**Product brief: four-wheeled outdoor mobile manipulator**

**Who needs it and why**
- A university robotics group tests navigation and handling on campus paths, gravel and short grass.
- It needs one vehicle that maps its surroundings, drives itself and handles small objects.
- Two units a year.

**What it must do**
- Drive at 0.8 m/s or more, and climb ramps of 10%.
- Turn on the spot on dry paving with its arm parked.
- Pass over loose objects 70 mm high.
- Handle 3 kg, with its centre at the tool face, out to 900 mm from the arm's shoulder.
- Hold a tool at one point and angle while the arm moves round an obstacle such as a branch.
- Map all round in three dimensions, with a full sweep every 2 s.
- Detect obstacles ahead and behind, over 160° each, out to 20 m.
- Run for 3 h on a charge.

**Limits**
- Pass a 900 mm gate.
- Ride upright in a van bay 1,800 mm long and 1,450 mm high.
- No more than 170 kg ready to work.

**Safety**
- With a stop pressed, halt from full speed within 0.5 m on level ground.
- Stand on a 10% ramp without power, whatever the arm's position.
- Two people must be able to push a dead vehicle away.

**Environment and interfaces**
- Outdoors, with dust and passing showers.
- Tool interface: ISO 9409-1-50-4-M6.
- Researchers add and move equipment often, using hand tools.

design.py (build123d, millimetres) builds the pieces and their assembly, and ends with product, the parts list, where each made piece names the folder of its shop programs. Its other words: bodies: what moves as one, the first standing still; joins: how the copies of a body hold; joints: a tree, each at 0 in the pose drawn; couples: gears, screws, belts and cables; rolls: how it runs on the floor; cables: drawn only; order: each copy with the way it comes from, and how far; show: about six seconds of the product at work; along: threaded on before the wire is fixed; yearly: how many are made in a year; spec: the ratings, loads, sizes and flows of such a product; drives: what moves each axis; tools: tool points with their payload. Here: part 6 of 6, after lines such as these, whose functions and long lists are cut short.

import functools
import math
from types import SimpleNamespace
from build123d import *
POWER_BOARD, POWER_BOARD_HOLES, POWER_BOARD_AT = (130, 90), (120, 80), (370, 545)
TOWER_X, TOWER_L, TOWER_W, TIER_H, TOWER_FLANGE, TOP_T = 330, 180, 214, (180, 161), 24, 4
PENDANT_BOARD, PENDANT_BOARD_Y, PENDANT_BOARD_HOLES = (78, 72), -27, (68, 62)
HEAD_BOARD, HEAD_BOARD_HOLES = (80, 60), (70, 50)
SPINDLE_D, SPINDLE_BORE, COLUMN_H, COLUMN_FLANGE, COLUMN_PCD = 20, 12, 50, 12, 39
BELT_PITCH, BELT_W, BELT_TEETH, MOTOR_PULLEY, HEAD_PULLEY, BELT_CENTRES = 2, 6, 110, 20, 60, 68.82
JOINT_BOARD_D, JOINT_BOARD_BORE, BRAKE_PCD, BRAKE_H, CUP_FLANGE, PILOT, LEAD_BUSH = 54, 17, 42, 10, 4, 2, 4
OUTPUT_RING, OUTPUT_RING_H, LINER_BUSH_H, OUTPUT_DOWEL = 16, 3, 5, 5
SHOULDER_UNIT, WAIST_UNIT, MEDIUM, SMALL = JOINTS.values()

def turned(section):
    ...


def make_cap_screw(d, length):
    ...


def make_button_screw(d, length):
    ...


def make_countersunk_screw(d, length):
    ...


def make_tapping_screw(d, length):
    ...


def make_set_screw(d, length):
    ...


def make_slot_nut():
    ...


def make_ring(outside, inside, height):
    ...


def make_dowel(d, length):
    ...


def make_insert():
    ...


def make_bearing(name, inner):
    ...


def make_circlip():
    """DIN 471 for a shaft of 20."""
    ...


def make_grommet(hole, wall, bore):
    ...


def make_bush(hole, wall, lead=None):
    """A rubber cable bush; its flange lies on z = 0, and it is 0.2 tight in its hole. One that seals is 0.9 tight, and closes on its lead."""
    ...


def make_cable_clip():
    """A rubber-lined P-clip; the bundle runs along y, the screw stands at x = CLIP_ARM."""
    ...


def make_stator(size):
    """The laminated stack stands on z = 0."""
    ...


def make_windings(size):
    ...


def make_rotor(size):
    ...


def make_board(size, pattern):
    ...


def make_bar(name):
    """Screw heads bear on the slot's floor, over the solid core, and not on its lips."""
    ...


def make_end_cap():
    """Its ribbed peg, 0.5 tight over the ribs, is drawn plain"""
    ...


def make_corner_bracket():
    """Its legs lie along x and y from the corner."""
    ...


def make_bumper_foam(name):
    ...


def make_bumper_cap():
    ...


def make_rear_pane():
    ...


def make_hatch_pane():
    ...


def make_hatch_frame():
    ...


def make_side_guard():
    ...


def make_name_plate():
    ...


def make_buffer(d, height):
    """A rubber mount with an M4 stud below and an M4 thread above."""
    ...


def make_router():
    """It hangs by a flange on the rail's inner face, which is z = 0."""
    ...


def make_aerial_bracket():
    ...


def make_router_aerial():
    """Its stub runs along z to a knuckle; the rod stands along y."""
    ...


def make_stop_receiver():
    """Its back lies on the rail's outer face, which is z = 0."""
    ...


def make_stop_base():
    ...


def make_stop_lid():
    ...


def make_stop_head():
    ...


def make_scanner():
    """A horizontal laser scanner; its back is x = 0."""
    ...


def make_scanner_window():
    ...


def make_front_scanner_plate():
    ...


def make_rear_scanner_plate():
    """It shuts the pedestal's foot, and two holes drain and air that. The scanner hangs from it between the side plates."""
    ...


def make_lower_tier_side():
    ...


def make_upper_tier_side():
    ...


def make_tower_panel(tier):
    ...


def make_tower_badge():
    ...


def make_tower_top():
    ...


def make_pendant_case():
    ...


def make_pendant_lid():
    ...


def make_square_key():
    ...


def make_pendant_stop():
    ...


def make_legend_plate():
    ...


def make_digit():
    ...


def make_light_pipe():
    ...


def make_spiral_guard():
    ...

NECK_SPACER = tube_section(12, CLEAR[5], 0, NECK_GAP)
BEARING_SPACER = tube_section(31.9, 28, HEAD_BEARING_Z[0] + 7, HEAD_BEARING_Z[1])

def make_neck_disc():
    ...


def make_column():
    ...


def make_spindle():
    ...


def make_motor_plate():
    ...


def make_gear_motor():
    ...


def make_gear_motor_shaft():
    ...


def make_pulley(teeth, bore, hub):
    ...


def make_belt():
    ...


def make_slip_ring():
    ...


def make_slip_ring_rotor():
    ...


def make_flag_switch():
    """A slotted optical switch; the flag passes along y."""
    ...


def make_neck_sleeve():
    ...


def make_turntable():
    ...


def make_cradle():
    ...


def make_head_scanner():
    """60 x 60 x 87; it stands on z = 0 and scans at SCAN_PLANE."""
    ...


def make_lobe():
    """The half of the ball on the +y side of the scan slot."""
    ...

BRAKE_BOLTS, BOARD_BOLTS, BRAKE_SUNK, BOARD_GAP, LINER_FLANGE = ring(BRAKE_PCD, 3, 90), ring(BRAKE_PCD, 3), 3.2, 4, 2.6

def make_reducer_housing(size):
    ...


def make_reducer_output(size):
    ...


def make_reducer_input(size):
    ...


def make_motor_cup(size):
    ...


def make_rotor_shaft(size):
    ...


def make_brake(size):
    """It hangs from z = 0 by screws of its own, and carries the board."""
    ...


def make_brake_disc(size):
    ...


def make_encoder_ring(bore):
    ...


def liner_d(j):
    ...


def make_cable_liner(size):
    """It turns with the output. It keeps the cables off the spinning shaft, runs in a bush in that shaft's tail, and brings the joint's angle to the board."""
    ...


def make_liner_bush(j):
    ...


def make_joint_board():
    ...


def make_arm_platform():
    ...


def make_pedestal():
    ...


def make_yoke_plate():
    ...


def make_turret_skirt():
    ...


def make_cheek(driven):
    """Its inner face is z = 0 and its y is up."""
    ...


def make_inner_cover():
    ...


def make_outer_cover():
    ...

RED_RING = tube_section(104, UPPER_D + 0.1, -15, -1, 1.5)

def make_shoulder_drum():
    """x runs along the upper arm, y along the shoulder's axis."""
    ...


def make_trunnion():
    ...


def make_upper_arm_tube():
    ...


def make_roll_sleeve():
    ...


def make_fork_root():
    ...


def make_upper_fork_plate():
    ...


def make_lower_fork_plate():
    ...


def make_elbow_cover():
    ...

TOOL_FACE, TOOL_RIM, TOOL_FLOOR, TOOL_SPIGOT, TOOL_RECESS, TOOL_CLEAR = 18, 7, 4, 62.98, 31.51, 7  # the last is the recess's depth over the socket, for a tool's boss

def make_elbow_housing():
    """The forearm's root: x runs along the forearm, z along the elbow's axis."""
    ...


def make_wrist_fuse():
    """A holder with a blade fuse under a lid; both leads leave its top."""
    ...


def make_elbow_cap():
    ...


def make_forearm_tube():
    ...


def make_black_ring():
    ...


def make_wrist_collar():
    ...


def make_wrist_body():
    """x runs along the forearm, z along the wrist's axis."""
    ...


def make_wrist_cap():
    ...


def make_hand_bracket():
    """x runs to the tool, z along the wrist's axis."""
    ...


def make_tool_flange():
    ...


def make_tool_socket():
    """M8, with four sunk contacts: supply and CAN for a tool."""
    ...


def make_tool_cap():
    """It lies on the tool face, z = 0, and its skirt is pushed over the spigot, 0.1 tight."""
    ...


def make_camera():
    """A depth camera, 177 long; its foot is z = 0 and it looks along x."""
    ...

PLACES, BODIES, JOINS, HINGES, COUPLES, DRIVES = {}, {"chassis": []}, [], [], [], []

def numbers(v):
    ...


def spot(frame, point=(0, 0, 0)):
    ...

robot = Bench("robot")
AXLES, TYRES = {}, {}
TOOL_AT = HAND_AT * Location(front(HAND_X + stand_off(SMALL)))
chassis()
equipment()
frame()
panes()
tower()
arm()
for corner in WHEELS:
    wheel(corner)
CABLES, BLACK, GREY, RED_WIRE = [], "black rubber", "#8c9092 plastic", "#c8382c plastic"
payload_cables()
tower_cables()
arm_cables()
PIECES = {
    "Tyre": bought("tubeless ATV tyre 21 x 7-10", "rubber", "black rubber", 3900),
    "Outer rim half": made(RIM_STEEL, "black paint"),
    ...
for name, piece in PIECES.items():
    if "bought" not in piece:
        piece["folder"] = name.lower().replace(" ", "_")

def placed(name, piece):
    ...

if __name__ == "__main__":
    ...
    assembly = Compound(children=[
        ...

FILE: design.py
        *placed("Power board", make_board(POWER_BOARD, POWER_BOARD_HOLES)),  # Power board
        *placed("Top rail", make_bar("Top rail")),  # Top rail
        *placed("Corner post", make_bar("Corner post")),  # Corner post
        *placed("Middle post", make_bar("Middle post")),  # Middle post
        *placed("Short crossbar", make_bar("Short crossbar")),  # Short crossbar
        *placed("Long crossbar", make_bar("Long crossbar")),  # Long crossbar
        *placed("Front left outrigger", make_bar("Front left outrigger")),  # Front left outrigger
        *placed("Front right outrigger", make_bar("Front right outrigger")),  # Front right outrigger
        *placed("Rear left outrigger", make_bar("Rear left outrigger")),  # Rear left outrigger
        *placed("Rear right outrigger", make_bar("Rear right outrigger")),  # Rear right outrigger
        *placed("Front bumper bar", make_bar("Front bumper bar")),  # Front bumper bar
        *placed("Rear bumper bar", make_bar("Rear bumper bar")),  # Rear bumper bar
        *placed("Front bumper foam", make_bumper_foam("Front bumper bar")),  # Front bumper foam
        *placed("Rear bumper foam", make_bumper_foam("Rear bumper bar")),  # Rear bumper foam
        *placed("Bumper cap", make_bumper_cap()),  # Bumper cap
        *placed("Slot nut M5", make_slot_nut()),  # Slot nut M5
        *placed("Washer M5", make_ring(10, 5.3, 1)),  # Washer M5
        *placed("Wide washer M5", make_ring(15, 5.3, 1)),  # Wide washer M5
        *placed("Cable clip", make_cable_clip()),  # Cable clip
        *placed("End cap", make_end_cap()),  # End cap
        *placed("Corner bracket", make_corner_bracket()),  # Corner bracket
        *placed("Rear pane", make_rear_pane()),  # Rear pane
        *placed("Hatch pane", make_hatch_pane()),  # Hatch pane
        *placed("Hatch frame", make_hatch_frame()),  # Hatch frame
        *placed("Side guard", make_side_guard()),  # Side guard
        *placed("Name plate", make_name_plate()),  # Name plate
        *placed("Router", make_router()),  # Router
        *placed("Aerial bracket", make_aerial_bracket()),  # Aerial bracket
        *placed("Router aerial", make_router_aerial()),  # Router aerial
        *placed("Stop receiver", make_stop_receiver()),  # Stop receiver
        *placed("Stop box base", make_stop_base()),  # Stop box base
        *placed("Stop box lid", make_stop_lid()),  # Stop box lid
        *placed("Stop box head", make_stop_head()),  # Stop box head
        *placed("Front scanner plate", make_front_scanner_plate()),  # Front scanner plate
        *placed("Rear scanner plate", make_rear_scanner_plate()),  # Rear scanner plate
        *placed("Horizontal scanner", make_scanner()),  # Horizontal scanner
        *placed("Scanner window", make_scanner_window()),  # Scanner window
        *placed("Lower tier side", make_lower_tier_side()),  # Lower tier side
        *placed("Upper tier side", make_upper_tier_side()),  # Upper tier side
        *placed("Lower tower panel", make_tower_panel(0)),  # Lower tower panel
        *placed("Upper tower panel", make_tower_panel(1)),  # Upper tower panel
        *placed("Tower badge", make_tower_badge()),  # Tower badge
        *placed("Tower top", make_tower_top()),  # Tower top
        *placed("Sealing grommet 3", make_grommet(14, TOP_T, 3)),  # Sealing grommet 3
        *placed("Sealing grommet 4", make_grommet(14, TOP_T, 4)),  # Sealing grommet 4
        *placed("Sealing bush 7", make_bush(7, 8, 2.5)),  # Sealing bush 7
        *placed("Pendant case", make_pendant_case()),  # Pendant case
        *placed("Pendant lid", make_pendant_lid()),  # Pendant lid
        *placed("Pendant board", make_board(PENDANT_BOARD, PENDANT_BOARD_HOLES)),  # Pendant board
        *placed("Spiral guard", make_spiral_guard()),  # Spiral guard
        *placed("Green key", make_square_key()),  # Green key
        *placed("Amber key", make_square_key()),  # Amber key
        *placed("White key", make_square_key()),  # White key
        *placed("Legend plate", make_legend_plate()),  # Legend plate
        *placed("Pendant stop button", make_pendant_stop()),  # Pendant stop button
        *placed("Digit display", make_digit()),  # Digit display
        *placed("Green light pipe", make_light_pipe()),  # Green light pipe
        *placed("Yellow light pipe", make_light_pipe()),  # Yellow light pipe
        *placed("Red light pipe", make_light_pipe()),  # Red light pipe
        *placed("Head controller board", make_board(HEAD_BOARD, HEAD_BOARD_HOLES)),  # Head controller board
        *placed("Neck spacer", turned(NECK_SPACER)),  # Neck spacer
        *placed("Neck disc", make_neck_disc()),  # Neck disc
        *placed("Neck sleeve", make_neck_sleeve()),  # Neck sleeve
        *placed("Bearing column", make_column()),  # Bearing column
        *placed("Bearing spacer", turned(BEARING_SPACER)),  # Bearing spacer
        *placed("Spindle", make_spindle()),  # Spindle
        *placed("Circlip 20", make_circlip()),  # Circlip 20
        *placed("Motor plate", make_motor_plate()),  # Motor plate
        *placed("Head gear motor", make_gear_motor()),  # Head gear motor
        *placed("Head gear motor shaft", make_gear_motor_shaft()),  # Head gear motor shaft
        *placed("Head pulley", make_pulley(HEAD_PULLEY, SPINDLE_D, 32)),  # Head pulley
        *placed("Motor pulley", make_pulley(MOTOR_PULLEY, 6, 16)),  # Motor pulley
        *placed("Timing belt", make_belt()),  # Timing belt
        *placed("Zero switch", make_flag_switch()),  # Zero switch
        *placed("Slip ring", make_slip_ring()),  # Slip ring
        *placed("Slip ring rotor", make_slip_ring_rotor()),  # Slip ring rotor
        *placed("Turntable", make_turntable()),  # Turntable
        *placed("Dowel 3x24", make_dowel(3, 24)),  # Dowel 3x24
        *placed("Scanner cradle", make_cradle()),  # Scanner cradle
        *placed("Head scanner", make_head_scanner()),  # Head scanner
        *placed("Rear scanner", make_head_scanner()),  # Rear scanner
        *placed("Ball lobe", make_lobe()),  # Ball lobe
        *placed("Insert M3", make_insert()),  # Insert M3
        *placed("Shoulder reducer housing", make_reducer_housing("Shoulder")),  # Shoulder reducer housing
        *placed("Shoulder reducer output", make_reducer_output("Shoulder")),  # Shoulder reducer output
        *placed("Shoulder reducer input", make_reducer_input("Shoulder")),  # Shoulder reducer input
        *placed("Shoulder motor cup", make_motor_cup("Shoulder")),  # Shoulder motor cup
        *placed("Shoulder rotor shaft", make_rotor_shaft("Shoulder")),  # Shoulder rotor shaft
        *placed("Shoulder cable liner", make_cable_liner("Shoulder")),  # Shoulder cable liner
        *placed("Waist reducer housing", make_reducer_housing("Waist")),  # Waist reducer housing
        *placed("Waist reducer output", make_reducer_output("Waist")),  # Waist reducer output
        *placed("Waist reducer input", make_reducer_input("Waist")),  # Waist reducer input
        *placed("Waist motor cup", make_motor_cup("Waist")),  # Waist motor cup
        *placed("Waist rotor shaft", make_rotor_shaft("Waist")),  # Waist rotor shaft
        *placed("Waist cable liner", make_cable_liner("Waist")),  # Waist cable liner
        *placed("Medium reducer housing", make_reducer_housing("Medium")),  # Medium reducer housing
        *placed("Medium reducer output", make_reducer_output("Medium")),  # Medium reducer output
        *placed("Medium reducer input", make_reducer_input("Medium")),  # Medium reducer input
        *placed("Medium motor cup", make_motor_cup("Medium")),  # Medium motor cup
        *placed("Medium rotor shaft", make_rotor_shaft("Medium")),  # Medium rotor shaft
        *placed("Medium cable liner", make_cable_liner("Medium")),  # Medium cable liner
        *placed("Small reducer housing", make_reducer_housing("Small")),  # Small reducer housing
        *placed("Small reducer output", make_reducer_output("Small")),  # Small reducer output
        *placed("Small reducer input", make_reducer_input("Small")),  # Small reducer input
        *placed("Small motor cup", make_motor_cup("Small")),  # Small motor cup
        *placed("Small rotor shaft", make_rotor_shaft("Small")),  # Small rotor shaft
        *placed("Small cable liner", make_cable_liner("Small")),  # Small cable liner
        *placed("Wheel motor stator", make_stator("Wheel")),  # Wheel motor stator
        *placed("Wheel motor windings", make_windings("Wheel")),  # Wheel motor windings
        *placed("Wheel motor rotor", make_rotor("Wheel")),  # Wheel motor rotor
        *placed("Large motor stator", make_stator("Large")),  # Large motor stator
        *placed("Large motor windings", make_windings("Large")),  # Large motor windings
        *placed("Large motor rotor", make_rotor("Large")),  # Large motor rotor
        *placed("Medium motor stator", make_stator("Medium")),  # Medium motor stator
        *placed("Medium motor windings", make_windings("Medium")),  # Medium motor windings
        *placed("Medium motor rotor", make_rotor("Medium")),  # Medium motor rotor
        *placed("Small motor stator", make_stator("Small")),  # Small motor stator
        *placed("Small motor windings", make_windings("Small")),  # Small motor windings
        *placed("Small motor rotor", make_rotor("Small")),  # Small motor rotor

        *placed("Large brake", make_brake("Large")),  # Large brake
        *placed("Large brake disc", make_brake_disc("Large")),  # Large brake disc
        *placed("Medium brake", make_brake("Medium")),  # Medium brake
        *placed("Medium brake disc", make_brake_disc("Medium")),  # Medium brake disc
        *placed("Small brake", make_brake("Small")),  # Small brake
        *placed("Small brake disc", make_brake_disc("Small")),  # Small brake disc
        *placed("Encoder ring 20", make_encoder_ring(20)),  # Encoder ring 20
        *placed("Encoder ring 12", make_encoder_ring(12)),  # Encoder ring 12
        *placed("Output ring 12", make_ring(OUTPUT_RING, liner_d(MEDIUM), OUTPUT_RING_H)),  # Output ring 12
        *placed("Output ring 6", make_ring(OUTPUT_RING, liner_d(SMALL), OUTPUT_RING_H)),  # Output ring 6
        *placed("Liner bush 12", make_liner_bush(MEDIUM)),  # Liner bush 12
        *placed("Liner bush 6", make_liner_bush(SMALL)),  # Liner bush 6
        *placed("Board spacer", make_ring(6, 3.2, BOARD_GAP)),  # Board spacer
        *placed("Lead sleeve", make_ring(LEAD_BUSH + 0.2, 3, 8)),  # Lead sleeve
        *placed("Cable bush 7", make_bush(7, 8)),  # Cable bush 7
        *placed("Cable bush 10", make_bush(10, 6)),  # Cable bush 10
        *placed("Cable bush 12", make_bush(12, 8)),  # Cable bush 12
        *placed("Cable bush 14", make_bush(14, 11)),  # Cable bush 14
        *placed("Cable bush 16", make_bush(16, 5)),  # Cable bush 16
        *placed("Joint driver board", make_joint_board()),  # Joint driver board
        *placed("Arm platform", make_arm_platform()),  # Arm platform
        *placed("Pedestal", make_pedestal()),  # Pedestal
        *placed("Yoke plate", make_yoke_plate()),  # Yoke plate
        *placed("Turret skirt", make_turret_skirt()),  # Turret skirt
        *placed("Driven cheek", make_cheek(True)),  # Driven cheek
        *placed("Idle cheek", make_cheek(False)),  # Idle cheek
        *placed("Inner cheek cover", make_inner_cover()),  # Inner cheek cover
        *placed("Outer cheek cover", make_outer_cover()),  # Outer cheek cover
        *placed("Shoulder drum", make_shoulder_drum()),  # Shoulder drum
        *placed("Trunnion", make_trunnion()),  # Trunnion
        *placed("Upper arm tube", make_upper_arm_tube()),  # Upper arm tube
        *placed("Roll sleeve", make_roll_sleeve()),  # Roll sleeve
        *placed("Red ring", turned(RED_RING)),  # Red ring
        *placed("Fork root", make_fork_root()),  # Fork root
        *placed("Upper fork plate", make_upper_fork_plate()),  # Upper fork plate
        *placed("Lower fork plate", make_lower_fork_plate()),  # Lower fork plate
        *placed("Elbow cover", make_elbow_cover()),  # Elbow cover
        *placed("Elbow buffer", make_buffer(15, 30)),  # Elbow buffer
        *placed("Elbow housing", make_elbow_housing()),  # Elbow housing
        *placed("Elbow cap", make_elbow_cap()),  # Elbow cap
        *placed("Wrist fuse", make_wrist_fuse()),  # Wrist fuse
        *placed("Forearm tube", make_forearm_tube()),  # Forearm tube
        *placed("Black ring", make_black_ring()),  # Black ring
        *placed("Wrist collar", make_wrist_collar()),  # Wrist collar
        *placed("Wrist body", make_wrist_body()),  # Wrist body
        *placed("Wrist cap", make_wrist_cap()),  # Wrist cap
        *placed("Hand bracket", make_hand_bracket()),  # Hand bracket
        *placed("Tool flange", make_tool_flange()),  # Tool flange
        *placed("Tool cap", make_tool_cap()),  # Tool cap
        *placed("Tool socket", make_tool_socket()),  # Tool socket
        *placed("Depth camera", make_camera()),  # Depth camera
        *placed("Bearing 6001 inner ring", make_bearing("6001", True)),  # Bearing 6001 inner ring
        *placed("Bearing 6001 outer ring", make_bearing("6001", False)),  # Bearing 6001 outer ring
        *placed("Bearing 6002 inner ring", make_bearing("6002", True)),  # Bearing 6002 inner ring
        *placed("Bearing 6002 outer ring", make_bearing("6002", False)),  # Bearing 6002 outer ring
        *placed("Bearing 6005 inner ring", make_bearing("6005", True)),  # Bearing 6005 inner ring
        *placed("Bearing 6005 outer ring", make_bearing("6005", False)),  # Bearing 6005 outer ring
        *placed("Bearing 6205 inner ring", make_bearing("6205", True)),  # Bearing 6205 inner ring
        *placed("Bearing 6205 outer ring", make_bearing("6205", False)),  # Bearing 6205 outer ring
        *placed("Bearing 6801 inner ring", make_bearing("6801", True)),  # Bearing 6801 inner ring
        *placed("Bearing 6801 outer ring", make_bearing("6801", False)),  # Bearing 6801 outer ring
        *placed("Bearing 6804 inner ring", make_bearing("6804", True)),  # Bearing 6804 inner ring
        *placed("Bearing 6804 outer ring", make_bearing("6804", False)),  # Bearing 6804 outer ring
        *placed("Button screw M3x6", make_button_screw(3, 6)),  # Button screw M3x6
        *placed("Button screw M3x8", make_button_screw(3, 8)),  # Button screw M3x8
        *placed("Button screw M3x12", make_button_screw(3, 12)),  # Button screw M3x12
        *placed("Button screw M4x6", make_button_screw(4, 6)),  # Button screw M4x6
        *placed("Button screw M4x8", make_button_screw(4, 8)),  # Button screw M4x8
        *placed("Button screw M4x10", make_button_screw(4, 10)),  # Button screw M4x10
        *placed("Button screw M4x12", make_button_screw(4, 12)),  # Button screw M4x12
        *placed("Button screw M5x8", make_button_screw(5, 8)),  # Button screw M5x8
        *placed("Button screw M5x10", make_button_screw(5, 10)),  # Button screw M5x10
        *placed("Button screw M5x12", make_button_screw(5, 12)),  # Button screw M5x12
        *placed("Button screw M5x16", make_button_screw(5, 16)),  # Button screw M5x16
        *placed("Cap screw M2.5x6", make_cap_screw(2.5, 6)),  # Cap screw M2.5x6
        *placed("Cap screw M2.5x20", make_cap_screw(2.5, 20)),  # Cap screw M2.5x20
        *placed("Cap screw M3x6", make_cap_screw(3, 6)),  # Cap screw M3x6
        *placed("Cap screw M3x8", make_cap_screw(3, 8)),  # Cap screw M3x8
        *placed("Cap screw M3x10", make_cap_screw(3, 10)),  # Cap screw M3x10
        *placed("Cap screw M3x12", make_cap_screw(3, 12)),  # Cap screw M3x12
        *placed("Cap screw M3x14", make_cap_screw(3, 14)),  # Cap screw M3x14
        *placed("Cap screw M3x16", make_cap_screw(3, 16)),  # Cap screw M3x16
        *placed("Cap screw M3x20", make_cap_screw(3, 20)),  # Cap screw M3x20
        *placed("Cap screw M3x25", make_cap_screw(3, 25)),  # Cap screw M3x25
        *placed("Cap screw M3x45", make_cap_screw(3, 45)),  # Cap screw M3x45
        *placed("Cap screw M4x10", make_cap_screw(4, 10)),  # Cap screw M4x10
        *placed("Cap screw M4x16", make_cap_screw(4, 16)),  # Cap screw M4x16
        *placed("Cap screw M4x20", make_cap_screw(4, 20)),  # Cap screw M4x20
        *placed("Cap screw M4x22", make_cap_screw(4, 22)),  # Cap screw M4x22
        *placed("Cap screw M5x12", make_cap_screw(5, 12)),  # Cap screw M5x12
        *placed("Cap screw M5x16", make_cap_screw(5, 16)),  # Cap screw M5x16
        *placed("Cap screw M5x20", make_cap_screw(5, 20)),  # Cap screw M5x20
        *placed("Cap screw M5x25", make_cap_screw(5, 25)),  # Cap screw M5x25
        *placed("Cap screw M5x30", make_cap_screw(5, 30)),  # Cap screw M5x30
        *placed("Cap screw M5x45", make_cap_screw(5, 45)),  # Cap screw M5x45
        *placed("Cap screw M5x65", make_cap_screw(5, 65)),  # Cap screw M5x65
        *placed("Cap screw M5x90", make_cap_screw(5, 90)),  # Cap screw M5x90
        *placed("Cap screw M6x16", make_cap_screw(6, 16)),  # Cap screw M6x16
        *placed("Cap screw M6x20", make_cap_screw(6, 20)),  # Cap screw M6x20
        *placed("Cap screw M6x30", make_cap_screw(6, 30)),  # Cap screw M6x30
        *placed("Cap screw M8x14", make_cap_screw(8, 14)),  # Cap screw M8x14
        *placed("Cap screw M10x25", make_cap_screw(10, 25)),  # Cap screw M10x25
        *placed("Countersunk screw M3x8", make_countersunk_screw(3, 8)),  # Countersunk screw M3x8
        *placed("Set screw M3x5", make_set_screw(3, 5)),  # Set screw M3x5
        *placed("Set screw M4x6", make_set_screw(4, 6)),  # Set screw M4x6
        *placed("Set screw M4x8", make_set_screw(4, 8)),  # Set screw M4x8
        *placed("Tapping screw 2.9x9.5", make_tapping_screw(2.9, 9.5)),  # Tapping screw 2.9x9.5
    ])

product = {
    "name": "Outdoor mobile manipulator",
    "yearly": 2,
    "pieces": PIECES,
    "bodies": BODIES,
    "joins": JOINS,
    "joints": HINGES,
    "couples": COUPLES,
    "drives": DRIVES,
    "tools": [{"on": "Tool flange-1", "at": numbers(spot(TOOL_AT, (0, 0, TOOL_FACE))), "payload_kg": 3}],
    "rolls": {"along": [1, 0, 0], "wheels": [[f"{name} wheel", tyre] for name, tyre in TYRES.items()]},
    # 73 V, 10 A: each of the four packs (own protection) feeds one drive controller by 2 x 1.5 mm2 (red), through a 15 A fuse and a main switch that is on only while the panel's key is. Each controller has two
    #   three-phase bridges, one for a winding set of either wheel motor (4 A peak, 3 x 0.75 mm2, orange), with an amplifier that reads their current either way. It opens one wheel's brake (24 V 11 W, red),
    #   reads one absolute channel of either encoder and that set's thermistor (5 V, grey), and talks CAN to a computer (black). The upper one reads the end plate's keys and the release knob's contact, and
    #   doesn't drive while that knob is out. A charger of 84 V 1 A a pack plugs into the end plate; its two pairs (red) reach the packs through a fuse and a diode on each controller.
    #   The motors' braking charges the packs; above 85 V a controller closes its brake instead, and a suppressor takes the spike. The brakes also close whenever the robot stands.
    # 48 V, 20 A: payload battery, key switch, power board (20 A fuse), by 2 x 2.5 mm2. The panel's charge socket reaches the battery through a 4 A fuse and a diode on that board, so that its contacts are dead.
    # 24 V, 4 A and 2.5 A: the power board's two converters. Through four breakers and panel plugs: the computers 2 A each, head controller 1 A, front scanner 0.3 A. By a fuse of 1 A: stop receiver, park switch and panel lamps.
    # 12 V, 2 A: power board's converter, to the router and the rear scanner. Head controller's converter, through a stop relay to its H-bridge (gear motor and encoder, red), and through the slip ring to the
    #   head scanner; zero switch on 5 V (yellow).
    # 5 V from the computers' USB: inertial unit, satellite receiver, depth camera, pendant (board, keys, digit). Ethernet (grey): computers, router, three scanners.
    # Arm: one bus from board to board, and on to the tool socket. Its motor line is 48 V 12 A (the power board's switch and the fifth breaker): all joints at rated torque and full speed take 540 W.
    #   Up to the forearm it has two cores of 0.5 mm2 out and three back (PTFE, 1.35 across, one to a contact of 6.5 A) and three of 0.14 mm2 (0.8 across), and is 5 thick. There a fuse of 3 A guards the wrist's
    #   joints (2.1 A together) and the tool socket; behind it all eight cores are 0.14 mm2, and the bus is 3.5 thick. A second line of 48 V 1 A (2 A fuse) feeds logic, gate drivers and brakes, and a pair carries
    #   the rear computer's CAN. Each joint's board has a bridge of 8 A (orange lead; the shoulder's peak is 7.1 A) with a current amplifier, and its brake's output (red lead). An angle sensor beside the ring on
    #   the liner tells the joint's angle at switching on. Two pairs of opposite Hall sensors of 85 mT lie over the rotor's ring: in the sum of a pair the field of the liner's ring cancels.
    # Stop loop, 48 V, two channels of opposite polarity: both contacts of the stop box, of the pendant's button (two pairs in its lead) and of the radio receiver hold two force-guided relays. They pull in only
    #   by the panel's reset button, and only if both had dropped. Each feeds a run line of its own, A or B, and grounds it at rest: a short to a live core then blows that core's fuse, and nothing restarts.
    #   On its way to the drive units alone, each line passes one more such relay, which the park switch holds, and which grounds the line too at rest: the wheels stay braked unless the arm is parked.
    #   In the leads to the drive units, A, B and the key's line (0.5 A fuse) each lie in a grounded screen, with a grounded pin between them in the plugs. Without either run line
    #   - each drive controller's force-guided relay of that line cuts the gate drivers' supply and the brake's; the processor reads both relays back, and stays off if they differ. The four brakes give
    #     24 N m a wheel, or 360 N: they stop the robot from 1 m/s in 0.3 m at 0.24 g, which lifts no wheel, and hold it on 14 degrees. The same holds with the key off or a pack flat;
    #   - the arm loses both lines, so that its brakes close whatever the motors return, which flows back into the battery through the switch's diodes;
    #   - the head's motor is cut off.
    #   A knob on each end plate opens that unit's brakes by Bowden cables, so that a dead robot can be pushed.
    #   The release button on the panel's left wall feeds the arm's second line alone while it is held, so that a joint chosen on the pendant can be moved by hand with no power on the motors.
    "cables": CABLES,
    "order": robot.steps,
    "show": [
        {"move": {"roll": 600, "head spin": 360}, "seconds": 1.6},
        {"move": {"shoulder": 55, "elbow": -45, "wrist pitch": 60, "head spin": 600}, "seconds": 1.3},
        {"move": {"waist": -75, "upper arm roll": -90, "forearm roll": 90, "head spin": 840}, "seconds": 1.3},
        {"move": {"shoulder": 10, "elbow": -20, "wrist pitch": 110, "tool roll": 170, "head spin": 1080}, "seconds": 1.3},
        {"move": {"shoulder": 50, "waist": 0, "upper arm roll": 0, "forearm roll": 0, "tool roll": 0, "head spin": 1300}, "seconds": 1.4},
        {"move": {"shoulder": 0, "elbow": 0, "wrist pitch": 0, "head spin": 1440}, "seconds": 1.3},
        {"move": {"roll": 0, "head spin": 1800}, "seconds": 1.6},
    ],
    "spec": {"grams": 150000, "size": [None, 800, 1300], "run_hours": 3},
}
